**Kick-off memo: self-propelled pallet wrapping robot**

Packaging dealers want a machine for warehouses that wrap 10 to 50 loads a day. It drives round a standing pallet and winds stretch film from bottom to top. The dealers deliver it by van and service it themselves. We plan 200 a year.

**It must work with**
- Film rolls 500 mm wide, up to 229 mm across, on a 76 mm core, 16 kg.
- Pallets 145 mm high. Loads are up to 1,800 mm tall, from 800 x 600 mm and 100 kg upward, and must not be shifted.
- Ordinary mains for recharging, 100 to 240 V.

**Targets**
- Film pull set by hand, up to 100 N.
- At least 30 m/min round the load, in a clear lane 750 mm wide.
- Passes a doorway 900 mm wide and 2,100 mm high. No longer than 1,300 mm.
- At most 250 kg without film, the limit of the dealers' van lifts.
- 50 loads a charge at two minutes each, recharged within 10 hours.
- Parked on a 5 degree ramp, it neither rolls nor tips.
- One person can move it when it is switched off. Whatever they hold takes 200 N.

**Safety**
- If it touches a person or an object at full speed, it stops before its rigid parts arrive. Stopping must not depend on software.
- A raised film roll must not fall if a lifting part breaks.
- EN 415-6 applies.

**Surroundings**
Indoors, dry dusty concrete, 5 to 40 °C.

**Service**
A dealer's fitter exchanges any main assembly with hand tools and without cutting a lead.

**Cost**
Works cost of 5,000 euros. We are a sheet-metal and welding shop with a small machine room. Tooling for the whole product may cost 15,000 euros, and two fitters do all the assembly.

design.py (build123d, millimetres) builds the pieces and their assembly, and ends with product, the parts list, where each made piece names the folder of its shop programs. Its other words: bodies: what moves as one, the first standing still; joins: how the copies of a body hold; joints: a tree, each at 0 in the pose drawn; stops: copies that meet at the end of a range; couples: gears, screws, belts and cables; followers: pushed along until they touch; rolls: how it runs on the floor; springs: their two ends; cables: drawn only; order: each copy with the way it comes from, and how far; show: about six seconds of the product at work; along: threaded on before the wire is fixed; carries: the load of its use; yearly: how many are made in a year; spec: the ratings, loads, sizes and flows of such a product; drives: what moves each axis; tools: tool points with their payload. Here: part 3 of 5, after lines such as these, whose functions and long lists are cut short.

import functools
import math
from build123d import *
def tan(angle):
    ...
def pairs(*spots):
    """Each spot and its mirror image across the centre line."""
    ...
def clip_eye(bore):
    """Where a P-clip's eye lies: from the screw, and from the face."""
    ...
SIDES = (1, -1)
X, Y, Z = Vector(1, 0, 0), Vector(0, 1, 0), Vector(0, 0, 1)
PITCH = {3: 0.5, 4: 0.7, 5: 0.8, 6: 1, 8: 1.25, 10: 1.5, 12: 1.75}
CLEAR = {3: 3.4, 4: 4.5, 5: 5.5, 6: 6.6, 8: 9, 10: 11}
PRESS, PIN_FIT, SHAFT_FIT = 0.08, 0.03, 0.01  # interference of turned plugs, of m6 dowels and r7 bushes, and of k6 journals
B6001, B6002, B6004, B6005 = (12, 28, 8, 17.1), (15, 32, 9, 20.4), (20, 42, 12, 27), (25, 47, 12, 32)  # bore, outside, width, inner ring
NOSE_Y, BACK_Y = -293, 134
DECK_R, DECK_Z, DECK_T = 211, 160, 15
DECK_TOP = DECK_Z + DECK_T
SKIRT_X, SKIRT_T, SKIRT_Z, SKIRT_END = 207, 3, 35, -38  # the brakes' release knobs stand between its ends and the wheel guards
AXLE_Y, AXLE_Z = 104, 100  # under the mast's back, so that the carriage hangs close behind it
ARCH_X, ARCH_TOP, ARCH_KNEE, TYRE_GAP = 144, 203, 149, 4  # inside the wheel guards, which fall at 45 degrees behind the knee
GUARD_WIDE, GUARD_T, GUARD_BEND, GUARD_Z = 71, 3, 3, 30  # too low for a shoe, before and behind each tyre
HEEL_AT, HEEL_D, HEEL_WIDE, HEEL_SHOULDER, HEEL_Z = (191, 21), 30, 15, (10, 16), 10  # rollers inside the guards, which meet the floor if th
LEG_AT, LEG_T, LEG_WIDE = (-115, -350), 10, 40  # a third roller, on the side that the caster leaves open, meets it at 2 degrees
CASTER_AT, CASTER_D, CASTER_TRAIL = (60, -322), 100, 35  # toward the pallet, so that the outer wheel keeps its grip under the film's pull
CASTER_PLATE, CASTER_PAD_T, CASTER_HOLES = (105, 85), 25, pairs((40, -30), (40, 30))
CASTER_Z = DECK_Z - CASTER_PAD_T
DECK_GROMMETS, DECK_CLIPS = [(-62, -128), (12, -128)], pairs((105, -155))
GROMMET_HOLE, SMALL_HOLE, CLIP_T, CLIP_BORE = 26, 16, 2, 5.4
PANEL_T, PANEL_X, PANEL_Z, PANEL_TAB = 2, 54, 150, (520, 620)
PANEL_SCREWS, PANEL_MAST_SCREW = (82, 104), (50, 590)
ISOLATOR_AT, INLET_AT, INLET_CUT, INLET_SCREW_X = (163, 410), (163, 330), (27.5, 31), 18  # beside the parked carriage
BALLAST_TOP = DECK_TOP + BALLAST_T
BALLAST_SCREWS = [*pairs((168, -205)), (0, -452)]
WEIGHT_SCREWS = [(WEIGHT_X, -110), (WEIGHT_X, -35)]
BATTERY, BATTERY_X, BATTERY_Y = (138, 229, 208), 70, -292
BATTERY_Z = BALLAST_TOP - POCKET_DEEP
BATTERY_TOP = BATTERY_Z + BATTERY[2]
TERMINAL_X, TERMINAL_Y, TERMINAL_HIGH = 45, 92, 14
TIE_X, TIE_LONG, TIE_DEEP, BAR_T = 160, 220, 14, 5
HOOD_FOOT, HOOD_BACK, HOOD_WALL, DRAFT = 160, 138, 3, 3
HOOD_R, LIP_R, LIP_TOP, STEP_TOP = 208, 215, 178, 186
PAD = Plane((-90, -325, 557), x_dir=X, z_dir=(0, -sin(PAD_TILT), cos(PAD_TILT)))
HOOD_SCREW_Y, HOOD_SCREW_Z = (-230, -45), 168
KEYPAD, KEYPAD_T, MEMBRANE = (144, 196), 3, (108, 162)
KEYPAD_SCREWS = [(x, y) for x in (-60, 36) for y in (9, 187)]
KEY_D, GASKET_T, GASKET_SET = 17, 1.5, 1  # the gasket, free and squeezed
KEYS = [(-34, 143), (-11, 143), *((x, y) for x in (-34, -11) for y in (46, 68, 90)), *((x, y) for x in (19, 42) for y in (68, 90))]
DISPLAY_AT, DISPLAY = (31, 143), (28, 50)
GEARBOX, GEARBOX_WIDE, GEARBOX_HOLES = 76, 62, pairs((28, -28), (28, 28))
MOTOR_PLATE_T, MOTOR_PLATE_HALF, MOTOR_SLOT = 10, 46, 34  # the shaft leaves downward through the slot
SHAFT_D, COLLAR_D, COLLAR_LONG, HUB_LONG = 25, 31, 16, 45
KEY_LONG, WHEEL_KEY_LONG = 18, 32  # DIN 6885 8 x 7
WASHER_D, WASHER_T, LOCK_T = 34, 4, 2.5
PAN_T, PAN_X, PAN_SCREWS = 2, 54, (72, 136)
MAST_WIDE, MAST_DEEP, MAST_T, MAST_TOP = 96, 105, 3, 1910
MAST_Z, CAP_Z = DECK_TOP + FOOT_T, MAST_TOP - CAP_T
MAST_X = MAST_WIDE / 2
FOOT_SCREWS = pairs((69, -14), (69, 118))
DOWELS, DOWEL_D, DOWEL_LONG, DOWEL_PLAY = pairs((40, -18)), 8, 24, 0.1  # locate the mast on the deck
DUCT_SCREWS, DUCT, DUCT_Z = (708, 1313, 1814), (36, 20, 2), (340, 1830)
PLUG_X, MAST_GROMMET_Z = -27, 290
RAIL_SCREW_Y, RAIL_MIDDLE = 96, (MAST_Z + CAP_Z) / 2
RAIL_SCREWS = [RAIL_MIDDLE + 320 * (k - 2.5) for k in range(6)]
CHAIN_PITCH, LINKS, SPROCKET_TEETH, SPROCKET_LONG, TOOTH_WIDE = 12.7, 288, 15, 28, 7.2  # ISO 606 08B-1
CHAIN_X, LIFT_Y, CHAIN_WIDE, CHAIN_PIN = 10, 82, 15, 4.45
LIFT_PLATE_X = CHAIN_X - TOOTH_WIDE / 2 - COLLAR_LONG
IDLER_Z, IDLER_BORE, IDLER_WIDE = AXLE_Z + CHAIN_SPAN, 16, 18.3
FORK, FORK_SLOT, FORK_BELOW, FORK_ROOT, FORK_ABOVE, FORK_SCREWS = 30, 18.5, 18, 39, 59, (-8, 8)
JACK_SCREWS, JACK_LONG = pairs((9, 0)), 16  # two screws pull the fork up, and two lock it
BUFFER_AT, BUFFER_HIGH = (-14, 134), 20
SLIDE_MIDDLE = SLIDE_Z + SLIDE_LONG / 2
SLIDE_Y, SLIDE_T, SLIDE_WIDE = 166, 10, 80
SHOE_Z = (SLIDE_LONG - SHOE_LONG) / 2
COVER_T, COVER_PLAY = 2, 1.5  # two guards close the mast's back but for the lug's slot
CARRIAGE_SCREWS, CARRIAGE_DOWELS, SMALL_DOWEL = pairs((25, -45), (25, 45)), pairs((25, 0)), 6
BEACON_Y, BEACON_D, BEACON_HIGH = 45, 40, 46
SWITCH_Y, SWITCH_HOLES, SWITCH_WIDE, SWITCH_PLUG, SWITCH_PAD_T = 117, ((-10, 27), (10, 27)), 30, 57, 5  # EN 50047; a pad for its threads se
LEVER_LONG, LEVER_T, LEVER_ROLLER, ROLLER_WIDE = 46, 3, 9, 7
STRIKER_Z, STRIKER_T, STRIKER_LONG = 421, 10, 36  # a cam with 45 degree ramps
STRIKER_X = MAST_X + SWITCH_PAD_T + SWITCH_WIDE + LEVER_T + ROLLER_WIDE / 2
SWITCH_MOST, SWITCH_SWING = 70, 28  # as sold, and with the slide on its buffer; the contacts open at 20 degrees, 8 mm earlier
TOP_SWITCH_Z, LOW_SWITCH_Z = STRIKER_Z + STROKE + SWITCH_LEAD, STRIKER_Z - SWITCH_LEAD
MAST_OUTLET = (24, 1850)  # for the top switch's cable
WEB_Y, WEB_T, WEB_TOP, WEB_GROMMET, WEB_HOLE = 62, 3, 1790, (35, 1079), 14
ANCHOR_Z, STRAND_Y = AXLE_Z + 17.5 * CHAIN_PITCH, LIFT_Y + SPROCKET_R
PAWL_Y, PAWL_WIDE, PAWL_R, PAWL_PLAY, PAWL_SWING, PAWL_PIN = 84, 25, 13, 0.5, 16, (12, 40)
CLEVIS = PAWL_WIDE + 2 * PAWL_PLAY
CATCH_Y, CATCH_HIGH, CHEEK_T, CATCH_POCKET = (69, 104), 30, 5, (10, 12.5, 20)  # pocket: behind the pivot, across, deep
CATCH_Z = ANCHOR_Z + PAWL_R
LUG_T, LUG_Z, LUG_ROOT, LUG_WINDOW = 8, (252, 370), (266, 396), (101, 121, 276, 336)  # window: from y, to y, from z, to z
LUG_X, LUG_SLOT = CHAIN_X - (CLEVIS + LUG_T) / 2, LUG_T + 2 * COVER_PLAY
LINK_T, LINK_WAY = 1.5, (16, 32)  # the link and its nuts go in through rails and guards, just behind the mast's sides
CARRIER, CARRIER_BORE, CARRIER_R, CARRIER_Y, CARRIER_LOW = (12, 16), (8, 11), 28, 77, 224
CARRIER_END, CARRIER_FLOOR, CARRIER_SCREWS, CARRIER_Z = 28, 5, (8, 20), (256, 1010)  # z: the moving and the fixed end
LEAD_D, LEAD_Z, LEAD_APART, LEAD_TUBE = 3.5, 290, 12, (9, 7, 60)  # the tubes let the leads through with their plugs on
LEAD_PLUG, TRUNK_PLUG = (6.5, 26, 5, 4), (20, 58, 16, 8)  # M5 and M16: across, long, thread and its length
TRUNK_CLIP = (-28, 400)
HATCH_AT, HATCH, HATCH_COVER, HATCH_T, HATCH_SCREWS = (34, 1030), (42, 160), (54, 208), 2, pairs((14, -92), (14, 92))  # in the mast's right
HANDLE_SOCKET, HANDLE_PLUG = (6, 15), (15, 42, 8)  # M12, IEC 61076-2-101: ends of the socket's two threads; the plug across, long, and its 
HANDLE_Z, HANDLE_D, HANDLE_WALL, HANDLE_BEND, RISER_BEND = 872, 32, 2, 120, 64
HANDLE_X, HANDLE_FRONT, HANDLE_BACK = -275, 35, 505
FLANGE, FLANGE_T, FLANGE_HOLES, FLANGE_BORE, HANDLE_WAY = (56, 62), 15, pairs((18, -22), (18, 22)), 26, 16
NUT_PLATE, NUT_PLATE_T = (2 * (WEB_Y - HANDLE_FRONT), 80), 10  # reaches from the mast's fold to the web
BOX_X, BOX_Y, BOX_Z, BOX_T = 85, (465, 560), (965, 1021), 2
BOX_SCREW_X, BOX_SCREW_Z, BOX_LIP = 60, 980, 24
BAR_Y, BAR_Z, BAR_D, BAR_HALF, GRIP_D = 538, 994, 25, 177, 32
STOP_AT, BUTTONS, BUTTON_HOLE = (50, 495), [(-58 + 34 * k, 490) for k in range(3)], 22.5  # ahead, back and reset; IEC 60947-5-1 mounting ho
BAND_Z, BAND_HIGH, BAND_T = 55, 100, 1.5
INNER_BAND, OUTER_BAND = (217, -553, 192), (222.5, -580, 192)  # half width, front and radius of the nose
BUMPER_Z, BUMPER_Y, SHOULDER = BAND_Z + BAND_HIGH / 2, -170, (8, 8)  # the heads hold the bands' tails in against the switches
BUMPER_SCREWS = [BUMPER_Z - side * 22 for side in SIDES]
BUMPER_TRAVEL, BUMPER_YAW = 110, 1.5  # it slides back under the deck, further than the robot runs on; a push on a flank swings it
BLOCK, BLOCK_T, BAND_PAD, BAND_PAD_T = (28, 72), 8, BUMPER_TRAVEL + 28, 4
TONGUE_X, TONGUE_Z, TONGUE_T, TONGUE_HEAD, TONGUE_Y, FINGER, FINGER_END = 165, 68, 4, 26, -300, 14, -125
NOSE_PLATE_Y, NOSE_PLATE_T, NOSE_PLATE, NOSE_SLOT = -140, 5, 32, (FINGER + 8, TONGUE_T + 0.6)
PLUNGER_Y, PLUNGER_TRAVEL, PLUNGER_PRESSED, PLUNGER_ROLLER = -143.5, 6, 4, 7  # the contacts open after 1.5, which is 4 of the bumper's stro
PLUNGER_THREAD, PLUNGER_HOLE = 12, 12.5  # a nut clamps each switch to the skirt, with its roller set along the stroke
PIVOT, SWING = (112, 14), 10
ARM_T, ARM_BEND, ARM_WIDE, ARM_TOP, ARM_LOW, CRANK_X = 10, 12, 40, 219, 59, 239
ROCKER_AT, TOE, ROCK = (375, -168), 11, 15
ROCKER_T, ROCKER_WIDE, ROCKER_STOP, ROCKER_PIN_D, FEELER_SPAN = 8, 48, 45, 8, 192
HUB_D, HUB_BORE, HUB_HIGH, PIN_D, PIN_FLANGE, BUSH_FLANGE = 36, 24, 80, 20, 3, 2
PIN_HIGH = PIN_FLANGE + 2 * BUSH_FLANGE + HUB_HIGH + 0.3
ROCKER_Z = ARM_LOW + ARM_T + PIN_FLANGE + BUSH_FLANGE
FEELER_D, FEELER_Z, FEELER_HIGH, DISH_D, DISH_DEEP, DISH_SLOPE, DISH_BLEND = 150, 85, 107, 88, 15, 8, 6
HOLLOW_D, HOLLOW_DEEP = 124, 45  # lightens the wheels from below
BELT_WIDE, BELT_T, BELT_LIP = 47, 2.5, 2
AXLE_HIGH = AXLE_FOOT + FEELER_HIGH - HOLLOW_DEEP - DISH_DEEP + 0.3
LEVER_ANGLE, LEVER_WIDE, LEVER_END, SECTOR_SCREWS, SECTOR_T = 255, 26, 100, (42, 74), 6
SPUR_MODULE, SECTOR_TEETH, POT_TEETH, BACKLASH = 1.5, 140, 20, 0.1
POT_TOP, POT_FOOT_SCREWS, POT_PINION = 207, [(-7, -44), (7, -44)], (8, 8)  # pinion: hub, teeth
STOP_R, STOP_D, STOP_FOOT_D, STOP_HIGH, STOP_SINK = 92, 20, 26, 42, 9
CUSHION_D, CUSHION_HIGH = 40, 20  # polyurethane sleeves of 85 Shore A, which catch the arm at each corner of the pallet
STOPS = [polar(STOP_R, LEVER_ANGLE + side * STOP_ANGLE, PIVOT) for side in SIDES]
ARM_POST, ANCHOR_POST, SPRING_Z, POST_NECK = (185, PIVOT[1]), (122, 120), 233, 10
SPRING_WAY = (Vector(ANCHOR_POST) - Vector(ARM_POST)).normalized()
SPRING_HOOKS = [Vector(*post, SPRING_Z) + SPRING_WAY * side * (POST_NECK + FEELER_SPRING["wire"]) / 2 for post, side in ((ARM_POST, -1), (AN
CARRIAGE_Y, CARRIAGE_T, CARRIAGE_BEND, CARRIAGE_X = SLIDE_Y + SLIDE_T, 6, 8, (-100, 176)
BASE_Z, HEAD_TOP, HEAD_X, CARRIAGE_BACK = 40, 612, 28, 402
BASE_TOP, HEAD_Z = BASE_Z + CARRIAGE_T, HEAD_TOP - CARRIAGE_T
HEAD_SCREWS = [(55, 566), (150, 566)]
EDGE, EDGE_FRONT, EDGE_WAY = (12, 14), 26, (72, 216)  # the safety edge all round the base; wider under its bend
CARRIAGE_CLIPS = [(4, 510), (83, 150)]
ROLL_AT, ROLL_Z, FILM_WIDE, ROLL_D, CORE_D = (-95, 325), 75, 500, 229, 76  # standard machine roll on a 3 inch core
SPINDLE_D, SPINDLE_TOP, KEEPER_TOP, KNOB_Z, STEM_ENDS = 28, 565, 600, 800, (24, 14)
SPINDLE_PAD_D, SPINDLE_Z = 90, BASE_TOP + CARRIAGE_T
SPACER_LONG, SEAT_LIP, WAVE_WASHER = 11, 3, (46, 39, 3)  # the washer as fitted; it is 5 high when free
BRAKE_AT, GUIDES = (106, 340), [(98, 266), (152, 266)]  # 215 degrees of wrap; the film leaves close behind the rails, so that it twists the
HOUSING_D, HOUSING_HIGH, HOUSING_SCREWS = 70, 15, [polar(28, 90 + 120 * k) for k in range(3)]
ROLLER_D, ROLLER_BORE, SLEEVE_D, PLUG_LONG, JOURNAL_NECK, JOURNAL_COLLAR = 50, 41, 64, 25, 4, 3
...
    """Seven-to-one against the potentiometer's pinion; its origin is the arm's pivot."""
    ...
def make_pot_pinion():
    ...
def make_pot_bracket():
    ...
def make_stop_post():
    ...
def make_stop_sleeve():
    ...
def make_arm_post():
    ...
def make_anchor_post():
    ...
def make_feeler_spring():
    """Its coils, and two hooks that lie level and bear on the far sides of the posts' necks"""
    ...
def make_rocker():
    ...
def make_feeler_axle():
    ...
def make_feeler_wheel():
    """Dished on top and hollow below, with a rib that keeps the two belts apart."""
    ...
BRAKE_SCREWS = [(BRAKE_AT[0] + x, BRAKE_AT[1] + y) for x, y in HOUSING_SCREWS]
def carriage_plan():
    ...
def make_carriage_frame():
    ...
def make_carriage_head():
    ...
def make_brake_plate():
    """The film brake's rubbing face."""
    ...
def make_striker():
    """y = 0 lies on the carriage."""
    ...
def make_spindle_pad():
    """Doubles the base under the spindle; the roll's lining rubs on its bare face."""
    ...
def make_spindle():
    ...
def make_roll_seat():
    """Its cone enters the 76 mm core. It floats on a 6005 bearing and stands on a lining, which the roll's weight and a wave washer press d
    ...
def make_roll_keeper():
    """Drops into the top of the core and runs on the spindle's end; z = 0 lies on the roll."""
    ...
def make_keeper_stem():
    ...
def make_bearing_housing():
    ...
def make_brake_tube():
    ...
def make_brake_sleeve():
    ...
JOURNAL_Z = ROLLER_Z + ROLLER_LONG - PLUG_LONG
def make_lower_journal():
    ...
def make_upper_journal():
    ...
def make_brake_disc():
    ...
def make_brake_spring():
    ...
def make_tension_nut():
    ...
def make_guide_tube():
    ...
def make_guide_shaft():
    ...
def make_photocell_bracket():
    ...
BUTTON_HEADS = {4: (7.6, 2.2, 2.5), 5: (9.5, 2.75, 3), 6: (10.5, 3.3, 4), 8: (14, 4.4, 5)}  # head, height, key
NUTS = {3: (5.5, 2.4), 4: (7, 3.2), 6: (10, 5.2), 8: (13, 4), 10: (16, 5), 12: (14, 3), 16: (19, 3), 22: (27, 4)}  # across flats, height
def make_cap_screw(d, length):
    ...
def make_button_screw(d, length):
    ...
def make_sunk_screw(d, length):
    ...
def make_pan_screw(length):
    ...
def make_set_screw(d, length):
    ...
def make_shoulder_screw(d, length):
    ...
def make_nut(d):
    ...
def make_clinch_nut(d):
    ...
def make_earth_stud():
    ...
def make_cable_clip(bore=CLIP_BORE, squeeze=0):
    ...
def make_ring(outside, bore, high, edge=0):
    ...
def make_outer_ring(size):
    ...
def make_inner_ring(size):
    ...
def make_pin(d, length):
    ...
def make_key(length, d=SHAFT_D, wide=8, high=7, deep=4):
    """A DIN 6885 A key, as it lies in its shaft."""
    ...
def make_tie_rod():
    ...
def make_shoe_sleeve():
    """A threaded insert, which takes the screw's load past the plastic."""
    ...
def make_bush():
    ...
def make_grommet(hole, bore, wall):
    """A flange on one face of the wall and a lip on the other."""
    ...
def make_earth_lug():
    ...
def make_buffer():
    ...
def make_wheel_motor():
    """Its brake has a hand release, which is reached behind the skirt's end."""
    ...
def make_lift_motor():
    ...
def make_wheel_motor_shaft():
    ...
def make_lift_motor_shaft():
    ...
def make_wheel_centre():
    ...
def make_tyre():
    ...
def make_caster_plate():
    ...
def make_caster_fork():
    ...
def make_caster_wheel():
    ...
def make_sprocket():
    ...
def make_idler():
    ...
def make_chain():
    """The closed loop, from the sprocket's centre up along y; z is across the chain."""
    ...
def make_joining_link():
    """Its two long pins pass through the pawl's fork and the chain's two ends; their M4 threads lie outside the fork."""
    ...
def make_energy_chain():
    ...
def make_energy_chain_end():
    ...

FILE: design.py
def make_brake_lining():
    with BuildPart() as lining:
        stepped([(DISC_D, LINING_T)], [(LINING_BORE, LINING_T)], 0)
        drill(level(LINING_T), DRIVE_PINS, DRIVE_PIN[0] + 0.1, LINING_T)
    return lining.part


def make_feeler_belt():
    with BuildPart() as belt:
        with BuildSketch():
            SlotCenterToCenter(FEELER_SPAN, FEELER_D + 2 * BELT_T)
            SlotCenterToCenter(FEELER_SPAN, FEELER_D, mode=Mode.SUBTRACT)
        extrude(amount=BELT_WIDE)
    return belt.part


def make_film_roll():
    return make_ring(ROLL_D, CORE_D, FILM_WIDE)


def make_knob():
    with BuildPart() as knob:
        spun((0, 0), (24, 0), (28, 9), (58, 11), (62, 15), (62, 21), (56, 25), (0, 25))
        with PolarLocations(37, 7):
            Cylinder(9, 60, mode=Mode.SUBTRACT)
        drill(face((0, 0, 0), -Z), [(0, 0)], 10, 17)
    return knob.part


def make_grip():
    long, bore = BAR_HALF - BOX_X - 3, BAR_D - 0.7
    with BuildPart() as grip:
        spun((bore, 0), (GRIP_D, 0), (GRIP_D, long + 1), (GRIP_D - 4, long + 3), (0, long + 3), (0, long), (bore, long))
    return grip.part


# Bought electrical parts


def make_battery():
    wide, long, high = BATTERY
    with BuildPart() as battery:
        rounded(Plane.XY, wide - 3, long - 3, 6, high - 24)
        rounded(level(high - 24), wide, long, 6, 24)
        with Locations(level(high)), Locations(pairs((TERMINAL_X, TERMINAL_Y))):
            Cylinder(9, TERMINAL_HIGH, align=FOOTED)
    return battery.part


def ears(name, wide):
    half = EARS[name][1]
    rounded(Plane.XY, 2 * half + 12, wide, 4, EAR_T)
    drill(level(EAR_T), pairs((half, 0)), CLEAR[4], EAR_T)


def make_charger():
    with BuildPart() as charger:
        ears("Charger", 86)
        rounded(Plane.XY, 168, 90, 4, 46)
        with Locations(level(46)), GridLocations(0, 10, 1, 9):
            Box(156, 3, 8, align=FOOTED)
    return charger.part

def make_contactor():
    with BuildPart() as contactor:
        ears("Contactor", 20)
        rounded(Plane.XY, 42, 66, 4, 40)
        with Locations(level(40)), Locations(pairs((12, 20))):
            Cylinder(4, 14, align=FOOTED)
    return contactor.part


def make_fuse_holder():
    with BuildPart() as holder:
        ears("Fuse holder", 20)
        rounded(Plane.XY, 74, 28, 5, 26)
    return holder.part


def make_safety_relay():
    with BuildPart() as relay:
        ears("Safety relay", 20)
        rounded(Plane.XY, 76, 36, 2, 44)
        rounded(level(44), 46, 36, 2, 14)
    return relay.part


def make_siren():
    with BuildPart() as siren:
        ears("Siren", 14)
        spun((0, 0), (44, 0), (44, 28), (40, 32), (10, 32), (10, 26), (0, 26))
    return siren.part


def make_beacon():
    with BuildPart() as beacon:
        spun((9, -14), (16, -14), (16, 0), (BEACON_D + 2, 0), (BEACON_D + 2, 10), (BEACON_D, 10), (BEACON_D - 1, BEACON_HIGH), (0, BEACON_HIGH), (0, 0), (9, 0))
        fillet(beacon.edges().sort_by(Axis.Z)[-1], 4)
    return beacon.part


def make_limit_switch():
    """EN 50047 body with an angled plug; the origin is on its mounting face, in line with the lever's spindle."""
    with BuildPart() as switch:
        rounded(Plane.YZ, 30, 48, 3, SWITCH_WIDE, (0, 28))
        rounded(Plane.YZ, 24, 24, 3, SWITCH_WIDE, (0, 2))
        with Locations((SWITCH_WIDE / 2, 0, SWITCH_PLUG)):
            Cylinder(7, 10)
        drill(Plane.YZ.offset(SWITCH_WIDE), SWITCH_HOLES, 4.3, SWITCH_WIDE)
        drill(Plane.YZ.offset(SWITCH_WIDE), [(0, 0)], 6.1, 14)
    return switch.part


def make_switch_lever():
    with BuildPart() as lever:
        with BuildSketch(Plane.YZ.offset(SWITCH_WIDE)):
            with Locations((LEVER_LONG / 2, 0)):
                SlotCenterToCenter(LEVER_LONG, 7)
            Circle(7)
        extrude(amount=LEVER_T)
        with Locations(Plane.YZ.offset(SWITCH_WIDE)):
            Cylinder(3, 13.9, align=HUNG)
        with Locations(Plane.YZ.offset(SWITCH_WIDE + LEVER_T)), Locations((LEVER_LONG, 0)):
            Cylinder(LEVER_ROLLER, ROLLER_WIDE, align=FOOTED)
    return lever.part


def make_bumper_switch():
    with BuildPart() as switch:
        rounded(Plane.XY, 18, 18, 3, -30)
        Cylinder(PLUNGER_THREAD / 2, 6, align=FOOTED)
        drill(level(6), [(0, 0)], 8.1, PLUNGER_TRAVEL + 9)
    return switch.part


def make_switch_plunger():
    """Its roller stands under the inner band's flared tail."""
    axle = INNER_BAND[0] - BAND_T + PLUNGER_PRESSED - PLUNGER_ROLLER / 2 - (SKIRT_X - SKIRT_T)
    with BuildPart() as plunger:
        spun((0, -2), (8, -2), (8, axle - 1), (0, axle - 1))
        with Locations((0, 0, axle)):
            Cylinder(PLUNGER_ROLLER / 2, 3.5, rotation=(0, 90, 0))
    return plunger.part


@functools.cache
def make_socket(d, long, size, deep):
    """The fixed half of a screwed connector, under its mating face."""
    with BuildPart() as body:
        spun((0, -long), (0.8 * d, -long), (d, -0.75 * long), (d, 0), (size, 0), (size, -deep - 1), (0, -deep - 1))
    return body.part


@functools.cache
def make_plug(d, long, size, deep):
    with BuildPart() as body:
        spun((0, -deep), (size, -deep), (size, 0), (d, 0), (d, 0.75 * long), (0.8 * d, long), (0, long))
    return body.part


def make_handle_socket():
    """Goes through the mast's wall from inside; z = 0 lies on the wall's outer face."""
    neck, end = HANDLE_SOCKET
    with BuildPart() as body:
        spun((0, -18), (14, -18), (14, -9), (20, -9), (20, -MAST_T), (HANDLE_WAY, -MAST_T), (HANDLE_WAY, neck), (12, neck), (12, end), (0, end))
    return body.part


def make_handle_plug():
    d, long, deep = HANDLE_PLUG
    with BuildPart() as body:
        spun((0, 0), (12, 0), (12, -deep), (d, -deep), (d, 0.5 * long), (10, long - deep), (0, long - deep))
    return body.part


def make_safety_edge():
    """Runs all round under the carriage's base, and is flush with the plate's front where that passes the hood."""
    plan = carriage_plan()
    with BuildSketch() as inside:
        add(plan)
        offset(amount=-EDGE[0])
        Rectangle(600, 2 * (CARRIAGE_Y + EDGE_FRONT), mode=Mode.SUBTRACT)
    with BuildPart() as strip:
        extrude(plan, amount=EDGE[1], dir=-Z)
        extrude(inside.sketch, amount=EDGE[1], dir=-Z, mode=Mode.SUBTRACT)
    return strip.part


def make_potentiometer():
    with BuildPart() as pot:
        spun((0, -15), (22, -15), (22, 0), (10, 0), (10, 8), (6.1, 8), (6.1, -8), (0, -8))
    return pot.part


def make_photocell():
    with BuildPart() as cell:
        rounded(Plane.XZ, EYE[0], EYE[2], 3, EYE[1])
        drill(Plane.XZ.offset(EYE[1]), EYE_HOLES, 3.2, EYE[1])
        drill(Plane.YZ.offset(EYE[0] / 2), [(-EYE[1] / 2, side * 5) for side in SIDES], 8, 1)
    return cell.part


STEM = [(0, -6), (17, -6), (17, -3), (14, -3)]  # captive in the barrel


def make_operator_body():
    """The barrel of a 22 mm button or key switch, with its bezel and contacts."""
    with BuildPart() as body:
        spun((0, -36), (19, -36), (19, -16), (22, -16), (22, 0), (29, 0), (29, 4), (26, 6), (14, 6), *STEM[::-1])
    return body.part


def make_mushroom():
    with BuildPart() as head:
        spun(*STEM, (14, 6), (20, 6), (20, 21), (32, 22), (32, 33), (24, 37), (0, 38))
    return head.part


def make_button_cap():
    with BuildPart() as cap:
        spun(*STEM, (14, 6), (21, 6), (20, 10), (0, 10))
    return cap.part


def make_isolator_key():
    with BuildPart() as key:
        spun(*STEM, (14, 10), (0, 10))
        rounded(level(10), 6, 30, 2.5, 14)
    return key.part


def make_mains_inlet():
    with BuildPart() as inlet:
        rounded(Plane.XY, 44, 34, 5, 3)
        rounded(Plane.XY, INLET_CUT[0] - 0.5, INLET_CUT[1] - 0.5, 2, -24)
        rounded(level(3), 24, 16, 3, -17, (0, 5), Mode.SUBTRACT)
        rounded(level(3), 24, 8, 1, 1, (0, -9))
        with Locations(level(-14)), Locations((0, 7), (7, 3), (-7, 3)):
            Box(2, 4, 13, align=FOOTED)
        drill(level(3), pairs((INLET_SCREW_X, 0)), CLEAR[3], 3)
    return inlet.part


def make_membrane():
    with BuildPart() as membrane:
        rounded(Plane.XY, *MEMBRANE, 3, 0.8, (0, KEYPAD[1] / 2 + 1))
        with BuildSketch(level(0.8)):
            with Locations(KEYS[1:]):
                Circle(KEY_D / 2)
            with Locations(KEYS[0]):
                Circle(KEY_D / 2 + 2)
        extrude(amount=1.2, taper=45)
        rounded(Plane.XY, *DISPLAY, 1, 0.8, DISPLAY_AT, Mode.SUBTRACT)
    return membrane.part


def make_display():
    with BuildPart() as display:
        rounded(Plane.XY, DISPLAY[0] + 10, DISPLAY[1] + 8, 2, -1.6)
        rounded(Plane.XY, *DISPLAY, 1, KEYPAD_T)
        rounded(level(-1.6), 20, 36, 1, -8)
    return display.part


# Places. The robot's left is +x; of two like copies the first is the left one.

FLIP = Rot(0, 180, 0)
DRIVES = [on((side * ARCH_X, AXLE_Y, AXLE_Z), side * X) for side in SIDES] + [on((LIFT_PLATE_X, LIFT_Y, AXLE_Z), X)]  # z runs along the shaft
HUBS = [drive * Pos(0, 0, COLLAR_LONG) for drive in DRIVES]
HUB_ENDS = [hub * Pos(0, 0, long) for hub, long in zip(HUBS, (HUB_LONG, HUB_LONG, SPROCKET_LONG))]
FEELER_BEARINGS = [Pos(*spot, z) for z in (FEELER_Z + HOLLOW_DEEP, FEELER_Z + FEELER_HIGH - DISH_DEEP - B6002[2]) for spot in FEELERS]
HOUSINGS = [Pos(*BRAKE_AT, BASE_TOP), Pos(*BRAKE_AT, HEAD_Z) * FLIP]
BRAKE_BEARINGS = [housing * Pos(0, 0, HOUSING_HIGH - B6004[2]) for housing in HOUSINGS]
GUIDE_BEARINGS = [Pos(*spot, z) for z in (BASE_TOP + GUIDE_GAP, HEAD_Z - GUIDE_GAP - B6001[2]) for spot in GUIDES]
ROLL_BEARING, ROLL_SEAT = Pos(*ROLL_AT, SPINDLE_Z + SPACER_LONG), Pos(*ROLL_AT, SPINDLE_Z + LINING_T)
DISC = Pos(*BRAKE_AT, DISC_Z)
PINS = [Pos(*PIVOT, DECK_TOP), Pos(*ROCKER_AT, ARM_LOW + ARM_T)]
HUB_Z = PIN_FLANGE + BUSH_FLANGE
SWITCHES = [Pos(MAST_X + SWITCH_PAD_T, SWITCH_Y, TOP_SWITCH_Z), Pos(-MAST_X - SWITCH_PAD_T, SWITCH_Y, LOW_SWITCH_Z) * FLIP]
CLIPS = [on((x, y, DECK_Z), -Z, Y) for x, y in DECK_CLIPS]
HATCH_SEAT = on((-MAST_X, *HATCH_AT), -X)
LEAD_CLIPS = [on((x, CARRIAGE_Y + CARRIAGE_T, z), Y, -X) for x, z in CARRIAGE_CLIPS] + [HATCH_SEAT * FLIP * Pos(0, 0, k * CLIP_T) * Rot(0, 0, 180 * k) for k in range(2)]
TRUNK_SEAT = on((TRUNK_CLIP[0], 0, TRUNK_CLIP[1]), -Y)
TIP_ROLLERS = [on((side * (ARCH_X + MOTOR_PLATE_T), *HEEL_AT), side * X) for side in SIDES] + [on((*LEG_AT, HEEL_AT[1]), -X)]
BUMPER_SWITCHES = [seat.location for seat in PLUNGER_SEATS]
SLIDE = Pos(0, 0, SLIDE_MIDDLE)
PAWL, CATCH_POCKET_AT = Pos(CHAIN_X, PAWL_Y, ANCHOR_Z), (CHAIN_X, PAWL_Y + CATCH_POCKET[0])
LINK = on((CHAIN_X + PAWL_WIDE / 2 + LINK_T, STRAND_Y, ANCHOR_Z), -X, Z)
HANDLE_SEAT = on((-MAST_X, HANDLE_FRONT, HANDLE_Z), -X)
KEYPAD_SEAT = PAD.offset(GASKET_SET).location
PINION_SEAT = POT * Pos(0, 0, ARM_TOP - 1) * Rot(0, 0, 180 / POT_TEETH)
CASTER = Pos(*CASTER_AT, CASTER_Z)
CASTER_AXLE = (CASTER_AT[0], CASTER_AT[1] + CASTER_TRAIL, CASTER_D / 2)
OPERATORS = [Pos(*spot, BOX_Z[1]) for spot in (STOP_AT, *BUTTONS)] + [on((ISOLATOR_AT[0], BACK_Y + PANEL_T, ISOLATOR_AT[1]), Y)]
INLET = on((INLET_AT[0], BACK_Y + PANEL_T, INLET_AT[1]), Y, -X)
HOOD_SCREW_X = LIP_R - (HOOD_SCREW_Z - HOOD_FOOT - BUTTON_HEADS[5][0] / 2) * tan(DRAFT)


def on_plate(spot, out=0):
    """On the back of the electrical plate."""
    return on((spot[0], TRAY_Y + out, spot[1]), Y, -X)


def in_clip(clip, size, way):
    """The mating face of a socket that lies in a clip and looks that way."""
    reach, high = clip_eye(size[0])
    return on((clip * Pos(reach, 0, high)).position + way * size[1] / 2, way)


LEAD_JOINTS = [in_clip(clip, LEAD_PLUG, way) for clip, way in zip(LEAD_CLIPS, (-Z, Z, Z, Z))]
TRUNK_JOINT = in_clip(TRUNK_SEAT, TRUNK_PLUG, Z)
BOARD_SEAT = on_plate(BOARD_AT, STANDOFF - TRAY_T)
EARTHS = [on((PANEL_EARTH[0], BACK_Y, PANEL_EARTH[1]), -Y, -X), on_plate(PLATE_EARTH) * Rot(0, 0, 180), Pos(*DECK_EARTH, DECK_TOP)]
CLIPS.append(on_plate(TRAY_CLIP) * Rot(0, 0, 90))
KEYPAD_CLIP = PAD.location * Pos(*KEYPAD_SCREWS[3], -HOOD_WALL) * FLIP

if __name__ == "__main__":
    guard, bumper_block, nose_plate, wheel_plate = make_wheel_guard(), make_bumper_block(), make_nose_plate(), make_wheel_motor_plate()
    wheel_motor, wheel_shaft, washer, switch_pad, lining = make_wheel_motor(), make_wheel_motor_shaft(), make_end_washer(), make_switch_pad(), make_brake_lining()
    wheel_centre, tyre, battery, rail, shoe, buffer = make_wheel_centre(), make_tyre(), make_battery(), make_rail(), make_shoe(), make_buffer()
    switch, lever, bumper_switch, plunger = make_limit_switch(), make_switch_lever(), make_bumper_switch(), make_switch_plunger()
    band_pad, tongue, bumper_spring = make_band_pad(), make_bumper_tongue(), make_bumper_spring()
    hub, pin, bush, stop_post, stop_sleeve, axle = make_pivot_hub(), make_pivot_pin(), make_bush(), make_stop_post(), make_stop_sleeve(), make_feeler_axle()
    feeler_wheel, belt, striker, housing = make_feeler_wheel(), make_feeler_belt(), make_striker(), make_bearing_housing()
    guide_tube, guide_shaft, grip, operator, button_cap = make_guide_tube(), make_guide_shaft(), make_grip(), make_operator_body(), make_button_cap()
    assembly = Compound(children=[
        make_deck(),  # Deck-1
        make_skirt(),  # Skirt-1
        *[Pos(side * (ARCH_X + GUARD_WIDE / 2), 0, 0) * guard for side in SIDES],  # Wheel guard
        *[Pos(side * TONGUE_X, NOSE_PLATE_Y, TONGUE_Z) * turn * nose_plate for side, turn in zip(SIDES, (Rot(0, 0, 0), FLIP))],  # Nose plate
        *[on((side * SKIRT_X, BUMPER_Y, BUMPER_Z), side * X) * bumper_block for side in SIDES],  # Bumper block
        *[Pos(*spot, DECK_TOP) * make_grommet(GROMMET_HOLE, 22, DECK_T) for spot in DECK_GROMMETS],  # Deck grommet
        *[place * make_grommet(GROMMET_HOLE, 22, MAST_T) for place in (on((0, 0, MAST_GROMMET_Z), -Y), on_plate(TRAY_GROMMET))],  # Grommet
        *[Pos(*spot, MAST_Z - DOWEL_LONG) * make_pin(DOWEL_D, DOWEL_LONG) for spot in DOWELS],  # Deck dowel
        CASTER * make_caster_pad(),  # Caster pad-1
        CASTER * make_caster_plate(),  # Caster plate-1
        CASTER * make_caster_fork(),  # Caster fork-1
        on(CASTER_AXLE, X) * make_caster_wheel(),  # Caster wheel-1
        *[CASTER * on((*spot, -4), -Z) * make_cap_screw(8, 16) for spot in CASTER_HOLES],  # Caster screw
        *[place * make_cable_clip() for place in (*CLIPS, KEYPAD_CLIP)],  # Cable clip
        *[place * Pos(0, 0, CLIP_T) * make_button_screw(5, 8) for place in (*CLIPS, *LEAD_CLIPS[:2], TRUNK_SEAT)],  # Clip screw

        *[Pos(x, 0, 0) * wheel_plate for x in (ARCH_X, -ARCH_X - MOTOR_PLATE_T)],  # Wheel motor plate
        Pos(*LEG_AT) * make_roller_leg(),  # Roller leg-1
        *[place * make_shoulder_screw(*HEEL_SHOULDER) for place in TIP_ROLLERS],  # Roller screw
        *[place * Pos(0, 0, (HEEL_SHOULDER[1] - HEEL_WIDE) / 2) * make_ring(HEEL_D, HEEL_SHOULDER[0] + 0.2, HEEL_WIDE, 1) for place in TIP_ROLLERS],  # Tip roller
        Pos(LIFT_PLATE_X, 0, 0) * make_lift_motor_plate(),  # Lift motor plate-1
        *[drive * wheel_motor for drive in DRIVES[:2]],  # Wheel motor
        *[drive * wheel_shaft for drive in DRIVES[:2]],  # Wheel motor shaft
        DRIVES[2] * make_lift_motor(),  # Lift motor-1
        DRIVES[2] * make_lift_motor_shaft(),  # Lift motor shaft-1
        *[drive * Pos(*spot, MOTOR_PLATE_T) * make_cap_screw(8, 20) for drive in DRIVES[:2] for spot in GEARBOX_HOLES],  # Motor screw
        *[DRIVES[2] * Pos(*spot, MOTOR_PLATE_T) * make_sunk_screw(8, 20) for spot in GEARBOX_HOLES],  # Lift motor screw
        *[place * Pos(0, 0, HUB_LONG / 2) * make_key(WHEEL_KEY_LONG) for place in HUBS[:2]],  # Wheel key
        HUBS[2] * Pos(0, 0, SPROCKET_LONG / 2) * make_key(KEY_LONG),  # Key-1
        *[place * wheel_centre for place in HUBS[:2]],  # Wheel centre
        *[place * tyre for place in HUBS[:2]],  # Tyre
        HUBS[2] * Pos(0, 0, TOOTH_WIDE / 2) * make_sprocket(),  # Sprocket-1
        *[place * washer for place in HUB_ENDS],  # End washer
        *[place * Pos(0, 0, WASHER_T) * make_ring(13.5, 8.7, LOCK_T) for place in HUB_ENDS],  # Lock washer
        *[place * Pos(0, 0, WASHER_T + LOCK_T) * make_cap_screw(8, 20) for place in HUB_ENDS],  # Wheel screw
        make_gear_pan(),  # Gear pan-1
        *[on((LIFT_PLATE_X + MOTOR_PLATE_T / 2, LIFT_Y + MOTOR_PLATE_HALF + PAN_T, z), Y) * make_button_screw(5, 12) for z in PAN_SCREWS],  # Pan screw

        make_mast(),  # Mast-1
        make_mast_web(),  # Mast web-1
        Pos(0, 0, DECK_TOP) * make_mast_foot(),  # Mast foot-1
        Pos(0, 0, CAP_Z) * make_mast_cap(),  # Mast cap-1
        HANDLE_SEAT * Pos(0, 0, -MAST_T - NUT_PLATE_T) * make_nut_plate(),  # Nut plate-1
        *[Pos(*spot, MAST_Z) * make_cap_screw(10, 25) for spot in FOOT_SCREWS],  # Foot screw
        make_cable_duct(),  # Cable duct-1
        *[on((0, 0, z), -Y) * make_button_screw(4, 8) for z in DUCT_SCREWS],  # Duct screw
        *[on((0, MAST_T + DUCT[2], z), Y) * make_clinch_nut(4) for z in DUCT_SCREWS],  # Duct nut
        on((PLUG_X, 0, HANDLE_Z), -Y) * make_grommet(14, 0, MAST_T),  # Blanking plug-1
        HANDLE_SEAT * make_handle_socket(),  # Handle socket-1
        HANDLE_SEAT * make_nut(HANDLE_WAY),  # Socket nut-1
        HANDLE_SEAT * Pos(0, 0, HANDLE_SOCKET[1]) * make_handle_plug(),  # Handle plug-1
        HATCH_SEAT * make_hatch_cover(),  # Hatch cover-1
        *[HATCH_SEAT * Pos(*spot, HATCH_T) * make_button_screw(4, 8) for spot in HATCH_SCREWS],  # Hatch screw
        *[HATCH_SEAT * Pos(*spot, -MAST_T) * FLIP * make_clinch_nut(4) for spot in HATCH_SCREWS],  # Hatch nut
        HATCH_SEAT * Pos(0, 0, HATCH_T) * FLIP * make_earth_stud(),  # Clip stud-1
        HATCH_SEAT * Pos(0, 0, -2 * CLIP_T) * FLIP * make_nut(4),  # Clip nut-1
        *[place * make_cable_clip(LEAD_PLUG[0], PRESS) for place in LEAD_CLIPS],  # Lead clip
        *[place * make_socket(*LEAD_PLUG) for place in LEAD_JOINTS],  # Lead socket
        *[place * make_plug(*LEAD_PLUG) for place in LEAD_JOINTS],  # Lead plug
        TRUNK_SEAT * make_cable_clip(TRUNK_PLUG[0], PRESS),  # Trunk clip-1
        TRUNK_JOINT * make_socket(*TRUNK_PLUG),  # Trunk socket-1
        TRUNK_JOINT * make_plug(*TRUNK_PLUG),  # Trunk plug-1
        on((WEB_GROMMET[0], WEB_Y + WEB_T, WEB_GROMMET[1]), Y) * make_grommet(WEB_HOLE, 11, WEB_T),  # Web grommet-1
        on((MAST_X, *MAST_OUTLET), X) * make_grommet(10, 7, MAST_T),  # Small grommet-1
        *[Pos(0, 0, RAIL_MIDDLE) * turn * rail for turn in (Rot(0, 0, 0), FLIP)],  # Rail
        *[on((side * MAST_X, RAIL_SCREW_Y, z), side * X) * make_sunk_screw(4, 10) for side in SIDES for z in RAIL_SCREWS],  # Rail screw
        Pos(0, 0, RAIL_MIDDLE) * make_left_chain_guard(),  # Left chain guard-1
        Pos(0, 0, RAIL_MIDDLE) * make_right_chain_guard(),  # Right chain guard-1
        *[on((side * (RAIL_X - COVER_T), RAIL_SCREW_Y, z), -side * X) * make_clinch_nut(4) for side in SIDES for z in RAIL_SCREWS],  # Rail nut
        *[on((*BUFFER_AT, z), way) * buffer for z, way in ((MAST_Z, Z), (CAP_Z, -Z))],  # Buffer
        Pos(CHAIN_X, LIFT_Y, IDLER_Z) * make_idler_fork(),  # Idler fork-1
        on((CHAIN_X, LIFT_Y, IDLER_Z), X, -Y) * make_idler(),  # Idler-1
        on((CHAIN_X - IDLER_WIDE / 2, LIFT_Y, IDLER_Z), X) * make_ring(24, IDLER_BORE, IDLER_WIDE),  # Idler ring-1
        on((CHAIN_X - FORK / 2, LIFT_Y, IDLER_Z), X) * make_pin(IDLER_BORE, FORK),  # Idler pin-1
        *[Pos(CHAIN_X, LIFT_Y + y, MAST_TOP) * make_cap_screw(8, 30) for y in FORK_SCREWS],  # Tension screw
        *[Pos(CHAIN_X + x, LIFT_Y, IDLER_Z + FORK_ABOVE + JACK_LONG) * make_set_screw(6, JACK_LONG) for x, _ in JACK_SCREWS],  # Jack screw
        on((CHAIN_X, LIFT_Y, AXLE_Z), X) * make_chain(),  # Chain-1
        Pos(0, BEACON_Y, MAST_TOP) * make_beacon(),  # Beacon-1
        *[place * switch_pad for place in SWITCHES],  # Switch pad
        *[place * switch for place in SWITCHES],  # Limit switch
        *[place * Rot(swing, 0, 0) * lever for place, swing in zip(SWITCHES, (0, SWITCH_SWING))],  # Switch lever
        *[place * on((SWITCH_WIDE, *spot), X) * make_cap_screw(4, 35) for place in SWITCHES for spot in SWITCH_HOLES],  # Switch screw
        SLIDE * Pos(0, SLIDE_Y, 0) * make_slide_plate(),  # Slide plate-1
        Pos(LUG_X, 0, 0) * make_chain_lug(),  # Chain lug-1
        *[on((LUG_X, CARRIAGE_Y + CARRIAGE_T + 2, z), -Y) * make_ring(*LEAD_TUBE, 0.3) for z in LEADS],  # Lead tube
        PAWL * Pos(0, 0, PAWL_R) * make_catch_block(),  # Catch block-1
        PAWL * Pos(CLEVIS / 2, 0, 0) * make_catch_cheek(),  # Catch cheek-1
        PAWL * make_catch_pawl(),  # Catch pawl-1
        PAWL * on((CLEVIS / 2 + CHEEK_T, 0, 0), -X) * make_pin(*PAWL_PIN),  # Catch pin-1
        Pos(*CATCH_POCKET_AT, CATCH_Z) * make_catch_spring(),  # Catch spring-1
        make_energy_chain(),  # Energy chain-1
        make_energy_chain_end(),  # Energy chain end-1
        *[on((LUG_X + LUG_T / 2, CARRIER_Y, CARRIER_Z[0] + z), X) * make_button_screw(4, 12) for z in CARRIER_SCREWS],  # Lug screw
        *[on((MAST_X, CARRIER_Y, CARRIER_Z[1] + z), X) * make_sunk_screw(4, 8) for z in CARRIER_SCREWS],  # Carrier screw
        *[SLIDE * on((x, SLIDE_Y, z), Y) * make_pin(SMALL_DOWEL, SLIDE_T + CARRIAGE_T) for x, z in CARRIAGE_DOWELS],  # Carriage dowel
        LINK * make_joining_link(),  # Joining link-1
        *[LINK * Pos(side * CHAIN_PITCH / 2, 0, LINK_T + PAWL_WIDE) * make_nut(4) for side in SIDES],  # Link nut
        *[SLIDE * Pos(0, 0, end * SHOE_Z) * turn * shoe for end in SIDES for turn in (Rot(0, 0, 0), FLIP)],  # Shoe
        *[SLIDE * on((x, SLIDE_Y, z), -Y) * make_shoe_sleeve() for x, z in SHOE_SCREWS],  # Shoe sleeve
        *[SLIDE * on((x, CARRIAGE_Y, z), Y) * make_sunk_screw(6, 25) for x, z in SHOE_SCREWS],  # Shoe screw

        make_handle_tube(),  # Handle tube-1
        HANDLE_SEAT * make_handle_flange(),  # Handle flange-1
        *[HANDLE_SEAT * Pos(*spot, FLANGE_T) * make_cap_screw(6, 25) for spot in FLANGE_HOLES],  # Handle screw
        make_button_box(),  # Button box-1
        Pos(0, HANDLE_BACK, BOX_Z[0] + BOX_T) * make_grommet(HANDLE_WAY, 11, BOX_T),  # Box grommet-1
        make_box_lid(),  # Box lid-1

        *[on((side * BOX_SCREW_X, y, BOX_SCREW_Z), way) * make_button_screw(4, 6) for y, way in zip(BOX_Y, (-Y, Y)) for side in SIDES],  # Lid screw
        *[on((side * BOX_SCREW_X, y, BOX_SCREW_Z), way) * Pos(0, 0, 2 * BOX_T) * make_clinch_nut(4) for y, way in zip(BOX_Y, (Y, -Y)) for side in SIDES],  # Lid nut
        on((-BAR_HALF, BAR_Y, BAR_Z), X) * make_handlebar(),  # Handlebar-1
        *[on((side * (BOX_X + 3), BAR_Y, BAR_Z), side * X) * grip for side in SIDES],  # Grip
        OPERATORS[0] * operator,  # Stop button-1
        OPERATORS[0] * make_mushroom(),  # Stop mushroom-1
        *[place * operator for place in OPERATORS[1:4]],  # Drive button
        *[place * button_cap for place in OPERATORS[1:4]],  # Drive button cap
        OPERATORS[4] * operator,  # Isolator-1
        OPERATORS[4] * make_isolator_key(),  # Isolator key-1
        *[place * Pos(0, 0, -BOX_T - NUTS[22][1]) * make_nut(22) for place in OPERATORS],  # Button nut

        make_inner_band(),  # Inner band-1
        make_outer_band(),  # Outer band-1
        *[on((side * INNER_BAND[0], BUMPER_Y - BUMPER_TRAVEL / 2, BUMPER_Z), side * X) * band_pad for side in SIDES],  # Band pad
        *[Pos(0, 0, TONGUE_Z) * turn * tongue for turn in (Rot(0, 0, 0), FLIP)],  # Bumper tongue
        *[on((side * TONGUE_X, TONGUE_Y, TONGUE_Z), Y) * bumper_spring for side in SIDES],  # Bumper spring
        *[on((side * (SKIRT_X + BLOCK_T), BUMPER_Y, z), side * X) * make_shoulder_screw(*SHOULDER) for side in SIDES for z in BUMPER_SCREWS],  # Shoulder screw
        *[place * bumper_switch for place in BUMPER_SWITCHES],  # Bumper switch
        *[place * plunger for place in BUMPER_SWITCHES],  # Switch plunger
        *[place * Pos(0, 0, SKIRT_T) * make_nut(PLUNGER_THREAD) for place in BUMPER_SWITCHES],  # Switch nut

        make_feeler_arm(),  # Feeler arm-1
        *[place * pin for place in PINS],  # Pivot pin
        *[place * Pos(0, 0, HUB_Z) * hub for place in PINS],  # Pivot hub
        *[place * on((0, 0, z), way) * bush for place in PINS for z, way in ((PIN_FLANGE, Z), (HUB_Z + HUB_HIGH + BUSH_FLANGE, -Z))],  # Bush
        *[place * Pos(0, 0, PIN_HIGH) * washer for place in PINS],  # End washer
        *[place * Pos(0, 0, PIN_HIGH + WASHER_T) * make_button_screw(8, 16) for place in PINS],  # End screw
        *[on((*spot, DECK_Z), -Z) * make_sunk_screw(8, 25) for spot in (PIVOT, ANCHOR_POST)],  # Post screw
        *[on((*spot, z), -Z) * make_sunk_screw(8, 20) for spot, z in ((ROCKER_AT, ARM_LOW), (FEELERS[0], ROCKER_Z))],  # Axle screw
        on((*FEELERS[1], ROCKER_Z - 1.6), -Z) * make_cap_screw(8, 20),  # Belt screw-1
        Pos(*FEELERS[1], ROCKER_Z - 1.6) * make_ring(16, 8.4, 1.6),  # Belt washer-1
        ROCKER * Pos(0, 0, ROCKER_Z) * make_rocker(),  # Rocker-1
        Pos(*ROCKER_PIN, ARM_LOW) * make_pin(ROCKER_PIN_D, 24),  # Rocker stop-1
        *[Pos(*spot, ROCKER_Z + ROCKER_T) * axle for spot in FEELERS],  # Feeler axle
        *[place * make_outer_ring(B6002) for place in FEELER_BEARINGS],  # Feeler bearing
        *[place * make_inner_ring(B6002) for place in FEELER_BEARINGS],  # Feeler bearing ring
        *[Pos(*spot, FEELER_Z) * feeler_wheel for spot in FEELERS],  # Feeler wheel
        *[Pos(*spot, ROCKER_Z + ROCKER_T + AXLE_HIGH) * washer for spot in FEELERS],  # End washer
        *[Pos(*spot, ROCKER_Z + ROCKER_T + AXLE_HIGH + WASHER_T) * make_button_screw(8, 16) for spot in FEELERS],  # End screw
        *[ROCKER * Pos(0, 0, FEELER_Z + z) * belt for z in (BELT_LIP, FEELER_HIGH - BELT_LIP - BELT_WIDE)],  # Feeler belt
        LEVER * Pos(0, 0, ARM_TOP) * make_sector(),  # Sector-1
        *[LEVER * Pos(r, 0, ARM_TOP + SECTOR_T) * make_cap_screw(6, 14) for r in SECTOR_SCREWS],  # Sector screw
        POT * Pos(0, 0, DECK_TOP) * make_pot_bracket(),  # Pot bracket-1
        *[Pos(*spot, DECK_TOP + 2) * make_cap_screw(5, 12) for spot in POT_SCREWS],  # Bracket screw
        POT * Pos(0, 0, POT_TOP - 2) * make_potentiometer(),  # Potentiometer-1
        POT * Pos(0, 0, POT_TOP - 9.9) * make_pin(6, 37),  # Pot shaft-1
        POT * Pos(0, 0, POT_TOP) * make_nut(10),  # Pot nut-1
        PINION_SEAT * make_pot_pinion(),  # Pot pinion-1
        PINION_SEAT * on((0, 9, POT_PINION[1] + POT_PINION[0] / 2), Y) * make_set_screw(4, 6),  # Pot screw-1
        *[Pos(*spot, DECK_TOP) * stop_post for spot in STOPS],  # Stop post
        *[Pos(*spot, DECK_TOP + STOP_HIGH - CUSHION_HIGH) * stop_sleeve for spot in STOPS],  # Stop sleeve
        *[Pos(*spot, DECK_TOP + STOP_HIGH - STOP_SINK) * make_cap_screw(8, 45) for spot in STOPS],  # Stop screw
        Pos(*ARM_POST, ARM_TOP) * make_arm_post(),  # Arm post-1
        on((*ARM_POST, ARM_TOP - ARM_T), -Z) * make_sunk_screw(6, 20),  # Arm post screw-1
        Pos(*ANCHOR_POST, DECK_TOP) * make_anchor_post(),  # Anchor post-1
        on(SPRING_HOOKS[0], SPRING_WAY, SPRING_WAY.cross(Z)) * make_feeler_spring(),  # Feeler spring-1

        make_carriage_frame(),  # Carriage frame-1
        make_carriage_head(),  # Carriage head-1
        *[Pos(side * STRIKER_X, CARRIAGE_Y, STRIKER_Z) * striker for side in SIDES],  # Striker
        Pos(*EDGE_WAY, BASE_TOP) * make_grommet(SMALL_HOLE, 11, CARRIAGE_T),  # Carriage grommet-1
        Pos(0, 0, BASE_Z) * make_safety_edge(),  # Safety edge-1
        *[SLIDE * on((x, CARRIAGE_Y + CARRIAGE_T, z), Y) * make_cap_screw(8, 16) for x, z in CARRIAGE_SCREWS],  # Carriage screw
        *[on((x, CARRIAGE_Y, z), -Y) * make_button_screw(6, 12) for x, z in HEAD_SCREWS],  # Head screw
        Pos(*ROLL_AT, BASE_TOP) * make_spindle_pad(),  # Spindle pad-1
        Pos(*ROLL_AT, SPINDLE_Z) * make_spindle(),  # Spindle-1
        on((*ROLL_AT, BASE_Z), -Z) * make_cap_screw(10, 30),  # Spindle screw-1
        Pos(*ROLL_AT, SPINDLE_Z) * make_spacer(),  # Spacer-1
        ROLL_BEARING * make_outer_ring(B6005),  # Roll bearing-1
        ROLL_BEARING * make_inner_ring(B6005),  # Roll bearing ring-1
        ROLL_SEAT * make_roll_seat(),  # Roll seat-1
        ROLL_SEAT * Pos(0, 0, SEAT_LIP) * make_ring(*WAVE_WASHER),  # Wave washer-1
        Pos(*ROLL_AT, ROLL_Z) * make_film_roll(),  # Film roll-1
        Pos(*ROLL_AT, ROLL_Z + FILM_WIDE) * make_roll_keeper(),  # Roll keeper-1
        Pos(*ROLL_AT, KEEPER_TOP - STEM_ENDS[0]) * make_keeper_stem(),  # Keeper stem-1
        Pos(*ROLL_AT, KNOB_Z) * make_knob(),  # Knob-1
        *[place * housing for place in HOUSINGS],  # Bearing housing
        *[on((*spot, z), way) * make_sunk_screw(5, 16) for z, way in ((BASE_Z, -Z), (HEAD_TOP, Z)) for spot in BRAKE_SCREWS],  # Housing screw
        *[place * make_outer_ring(B6004) for place in BRAKE_BEARINGS],  # Brake bearing
        *[place * make_inner_ring(B6004) for place in BRAKE_BEARINGS],  # Brake bearing ring
        Pos(*BRAKE_AT, ROLLER_Z) * make_brake_tube(),  # Brake tube-1
        Pos(*BRAKE_AT, ROLL_Z - 5) * make_brake_sleeve(),  # Brake sleeve-1
        on((*BRAKE_AT, ROLLER_Z + PLUG_LONG), -Z) * make_lower_journal(),  # Lower journal-1
        Pos(*BRAKE_AT, JOURNAL_Z) * make_upper_journal(),  # Upper journal-1
        Pos(*BRAKE_AT, HEAD_TOP) * make_brake_plate(),  # Brake plate-1
        *[Pos(*BRAKE_AT, HEAD_TOP + BRAKE_PLATE_T) * Pos(*spot) * make_button_screw(5, 12) for spot in BRAKE_PLATE_SCREWS],  # Brake plate screw
        *[place * Pos(0, 0, -LINING_T) * lining for place in (DISC, ROLL_SEAT)],  # Brake lining
        *[place * Pos(*spot, -DRIVE_PIN_OUT) * make_pin(*DRIVE_PIN) for place in (DISC, ROLL_SEAT) for spot in DRIVE_PINS],  # Drive pin
        Pos(*BRAKE_AT, DISC_KEY_Z) * make_key(DISC_KEY_LONG, STEM_D, 5, 5, 3),  # Disc key-1
        DISC * make_brake_disc(),  # Brake disc-1
        Pos(*BRAKE_AT, DISC_Z + DISC_T) * make_brake_spring(),  # Brake spring-1
        Pos(*BRAKE_AT, NUT_Z - NUT_SPIGOT) * make_tension_nut(),  # Tension nut-1
        *[Pos(*spot, BASE_TOP) * guide_shaft for spot in GUIDES],  # Guide shaft
        *[Pos(*spot, BASE_TOP + GUIDE_GAP) * guide_tube for spot in GUIDES],  # Guide tube
        *[place * make_outer_ring(B6001) for place in GUIDE_BEARINGS],  # Guide bearing
        *[place * make_inner_ring(B6001) for place in GUIDE_BEARINGS],  # Guide bearing ring
        *[on((*spot, BASE_Z), -Z) * make_button_screw(6, 16) for spot in GUIDES],  # Guide screw
        *[Pos(*spot, z) * make_button_screw(6, 16) for spot, z in zip(GUIDES, (HEAD_TOP, HEAD_TOP + 2))],  # Guide screw
        make_photocell_bracket(),  # Photocell bracket-1
        Pos(EYE_AT) * make_photocell(),  # Photocell-1
        *[Pos(EYE_AT) * on((x, -EYE[1], z), -Y) * make_pan_screw(25) for x, z in EYE_HOLES],  # Photocell screw
        *[Pos(EYE_AT) * on((x, 2, z), Y) * make_nut(3) for x, z in EYE_HOLES],  # Photocell nut

        make_ballast(),  # Ballast-1
        *[Pos(*spot, BALLAST_TOP) * make_cap_screw(10, 40) for spot in BALLAST_SCREWS],  # Ballast screw
        make_counterweight(),  # Counterweight-1
        *[on((*spot, DECK_Z), -Z) * make_cap_screw(10, 35) for spot in WEIGHT_SCREWS],  # Weight screw
        *[Pos(side * BATTERY_X, BATTERY_Y, BATTERY_Z) * battery for side in SIDES],  # Battery
        *[Pos(side * TIE_X, BATTERY_Y, BALLAST_TOP - TIE_DEEP + TIE_LONG) * make_tie_rod() for side in SIDES],  # Tie rod
        Pos(0, BATTERY_Y, BATTERY_TOP) * make_battery_bar(),  # Battery bar-1
        *[Pos(side * TIE_X, BATTERY_Y, BATTERY_TOP + BAR_T) * make_nut(6) for side in SIDES],  # Tie nut
        make_electrical_plate(),  # Electrical plate-1
        *[Pos(*spot, BALLAST_TOP + TRAY_T) * make_cap_screw(6, 14) for spot in TRAY_SCREWS],  # Plate screw
        *[BOARD_SEAT * Pos(*spot, -STANDOFF) * make_ring(4.2, 3, STANDOFF) for spot in BOARD_HOLES],  # Standoff
        BOARD_SEAT * make_control_board(),  # Control board-1
        *[BOARD_SEAT * Pos(*spot, BOARD_T) * make_pan_screw(6) for spot in BOARD_HOLES],  # Board screw
        on_plate(CHARGER_AT) * make_charger(),  # Charger-1
        on_plate(CONTACTOR_AT) * make_contactor(),  # Contactor-1
        on_plate(FUSE_AT) * make_fuse_holder(),  # Fuse holder-1
        on_plate(SIREN_AT) * make_siren(),  # Siren-1
        on_plate(RELAY_AT) * make_safety_relay(),  # Safety relay-1
        *[on_plate(spot, EAR_T) * make_cap_screw(4, 8) for spot in UNIT_SCREWS],  # Unit screw
        *[on_plate(spot, -TRAY_T) * FLIP * make_clinch_nut(4) for spot in UNIT_SCREWS],  # Unit nut
        *[place * Pos(0, 0, -sheet) * make_earth_stud() for place, sheet in zip(EARTHS, (PANEL_T, TRAY_T))],  # Earth stud
        *[place * make_ring(8, 4.3, STAR_WASHER_T) for place in EARTHS],  # Earth washer
        *[place * Pos(0, 0, STAR_WASHER_T) * make_earth_lug() for place in EARTHS],  # Earth lug
        *[place * Pos(0, 0, STAR_WASHER_T + LUG_RING_T) * make_nut(4) for place in EARTHS[:2]],  # Earth nut
        EARTHS[2] * Pos(0, 0, STAR_WASHER_T + LUG_RING_T) * make_cap_screw(4, 8),  # Earth screw-1
        make_left_rear_panel(),  # Left rear panel-1
        make_right_rear_panel(),  # Right rear panel-1
        *[on((side * x, BACK_Y + PANEL_T, HOOD_SCREW_Z), Y) * make_button_screw(6, 12) for x in PANEL_SCREWS for side in SIDES],  # Panel screw
        *[on((side * (MAST_X + PANEL_T), *PANEL_MAST_SCREW), side * X) * make_button_screw(6, 10) for side in SIDES],  # Tab screw
        *[on((side * (MAST_X - MAST_T), *PANEL_MAST_SCREW), -side * X) * make_clinch_nut(6) for side in SIDES],  # Tab nut
        INLET * make_mains_inlet(),  # Mains inlet-1
        *[INLET * Pos(side * INLET_SCREW_X, 0, 3) * make_pan_screw(10) for side in SIDES],  # Inlet screw
        *[INLET * on((side * INLET_SCREW_X, 0, -PANEL_T), -Z, Y) * make_nut(3) for side in SIDES],  # Inlet nut

        make_hood(),  # Hood-1
        *[on((side * HOOD_SCREW_X, y, HOOD_SCREW_Z), side * X) * make_button_screw(5, 12) for side in SIDES for y in HOOD_SCREW_Y],  # Hood screw
        KEYPAD_SEAT * Pos(0, 0, -(GASKET_T + GASKET_SET) / 2) * make_keypad_gasket(),  # Keypad gasket-1
        *[PAD.location * Pos(*spot) * make_ring(10, 5.3, GASKET_SET) for spot in KEYPAD_SCREWS],  # Keypad washer
        KEYPAD_SEAT * make_keypad_plate(),  # Keypad plate-1
        KEYPAD_SEAT * Pos(0, 0, KEYPAD_T) * make_membrane(),  # Membrane keypad-1
        KEYPAD_SEAT * Pos(*DISPLAY_AT) * make_display(),  # Display-1
        *[KEYPAD_SEAT * Pos(*spot, KEYPAD_T) * make_button_screw(4, 16) for spot in KEYPAD_SCREWS],  # Keypad screw
        *[PAD.location * Pos(*spot, -HOOD_WALL - under_it) * FLIP * make_nut(4) for spot, under_it in zip(KEYPAD_SCREWS, (0, 0, 0, CLIP_T))],  # Keypad nut
    ])


def copies(name, *numbers):
    """Copies by number; a single number means all from 1 up to it."""
    return [f"{name}-{k}" for k in (numbers if len(numbers) > 1 else range(1, numbers[0] + 1))]


def one(*names):
    return [f"{name}-1" for name in names]


def put(names, way=None, travel=40):
    step = {"put": [names] if isinstance(names, str) else names}
    return step if way is None else {**step, "from": list(way), "travel": travel}


def group(name, *steps):
    return {"group": name, "steps": list(steps)}


def bearing(name, k):
    return [f"{name}-{k}", f"{name} ring-{k}"]


def made(material, finish, *names):
    return {name: {"folder": name.lower().replace(" ", "_"), "material": material, "finish": finish} for name in names}


def bought(what, finish, material, grams, *threads, **more):
    return {"bought": what, "finish": finish, "material": material, "grams": grams, **({"threads": list(threads)} if threads else {}), **more}


def standard(what, *names):
    """Hex socket screws with heads are zinc plated."""
    return {name: {"bought": what, **({"finish": ZINC} if what.split()[0] in ("ISO4762", "ISO7380", "ISO10642") else {})} for name in names}


def thread(male, d, start, end, pitch=None):
    return {"male": male, "d": d, "pitch": pitch or PITCH[d], "from": list(start), "to": list(end)}


def coupling(male, size, pitch):
    """The thread between the halves of a connector."""
    return thread(male, size[2], (0, 0, 0), (0, 0, -size[3] - (0 if male else 1)), pitch)


def hinge(name, base, at, axis, span=None, **more):
    return {"name": name, "type": "hinge", "on": base, "moves": name, "at": list(at), "axis": list(axis), **({"range": list(span)} if span else {}), **more}


def slide(name, base, at, axis, span, **more):
    return {**hinge(name, base, at, axis, span, **more), "type": "slide"}


BLUE, ZINC, BLACK, WHITE = "#22268a paint", "zinc steel", "black plastic", "#f4f4f0 plastic"
MILD, STAINLESS, TURNING = "mild steel S235", "stainless steel 304", "free-cutting steel 11SMnPb30"
WHEEL_DRIVE = "sealed right-angle DC gear motor 24 V 130 W, 3000 rpm, 58:1, 25 mm shaft for 2 kN overhung, with 0.8 N m spring brake (8 W) and hand release"
LIFT_DRIVE = "sealed right-angle DC gear motor 24 V 100 W, 3000 rpm, 116:1, 25 mm shaft for 2 kN overhung, with 0.5 N m spring brake (6 W) and encoder"
CARRIER_UNIT = "energy chain 12 x 16, bend radius 28, 900 long, with end brackets"
CASTER_UNIT, WHEEL_UNIT = "swivel caster 100 mm, 250 kg, plate 105 x 85", "drive wheel 200 x 50, polyurethane on cast iron, bore 25 with keyway"
CHAIN_UNIT, IDLER_UNIT = "roller chain 08B-1, 288 links, with a long-pin joining link", "chain idler 08B-1, 15 teeth, with sealed ball bearing, bore 16"
LIMIT_UNIT, PLUNGER_UNIT = "limit switch EN 50047 with 46 mm roller lever, normally closed, 24 V 3 A", "roller plunger switch M12, normally closed, positive opening, 24 V 3 A, 6 mm travel"
POT_UNIT, STOP_UNIT = "potentiometer 10k, conductive plastic, 340 degrees", "emergency stop button 22 mm, normally closed, 24 V 6 A"
BUTTON_UNIT, ISOLATOR_UNIT = "push button 22 mm, 24 V 3 A", "battery isolator key switch 22 mm, 24 V 50 A"
MOTOR_THREADS = [thread(False, 8, (*spot, 0), (*spot, -13)) for spot in GEARBOX_HOLES]
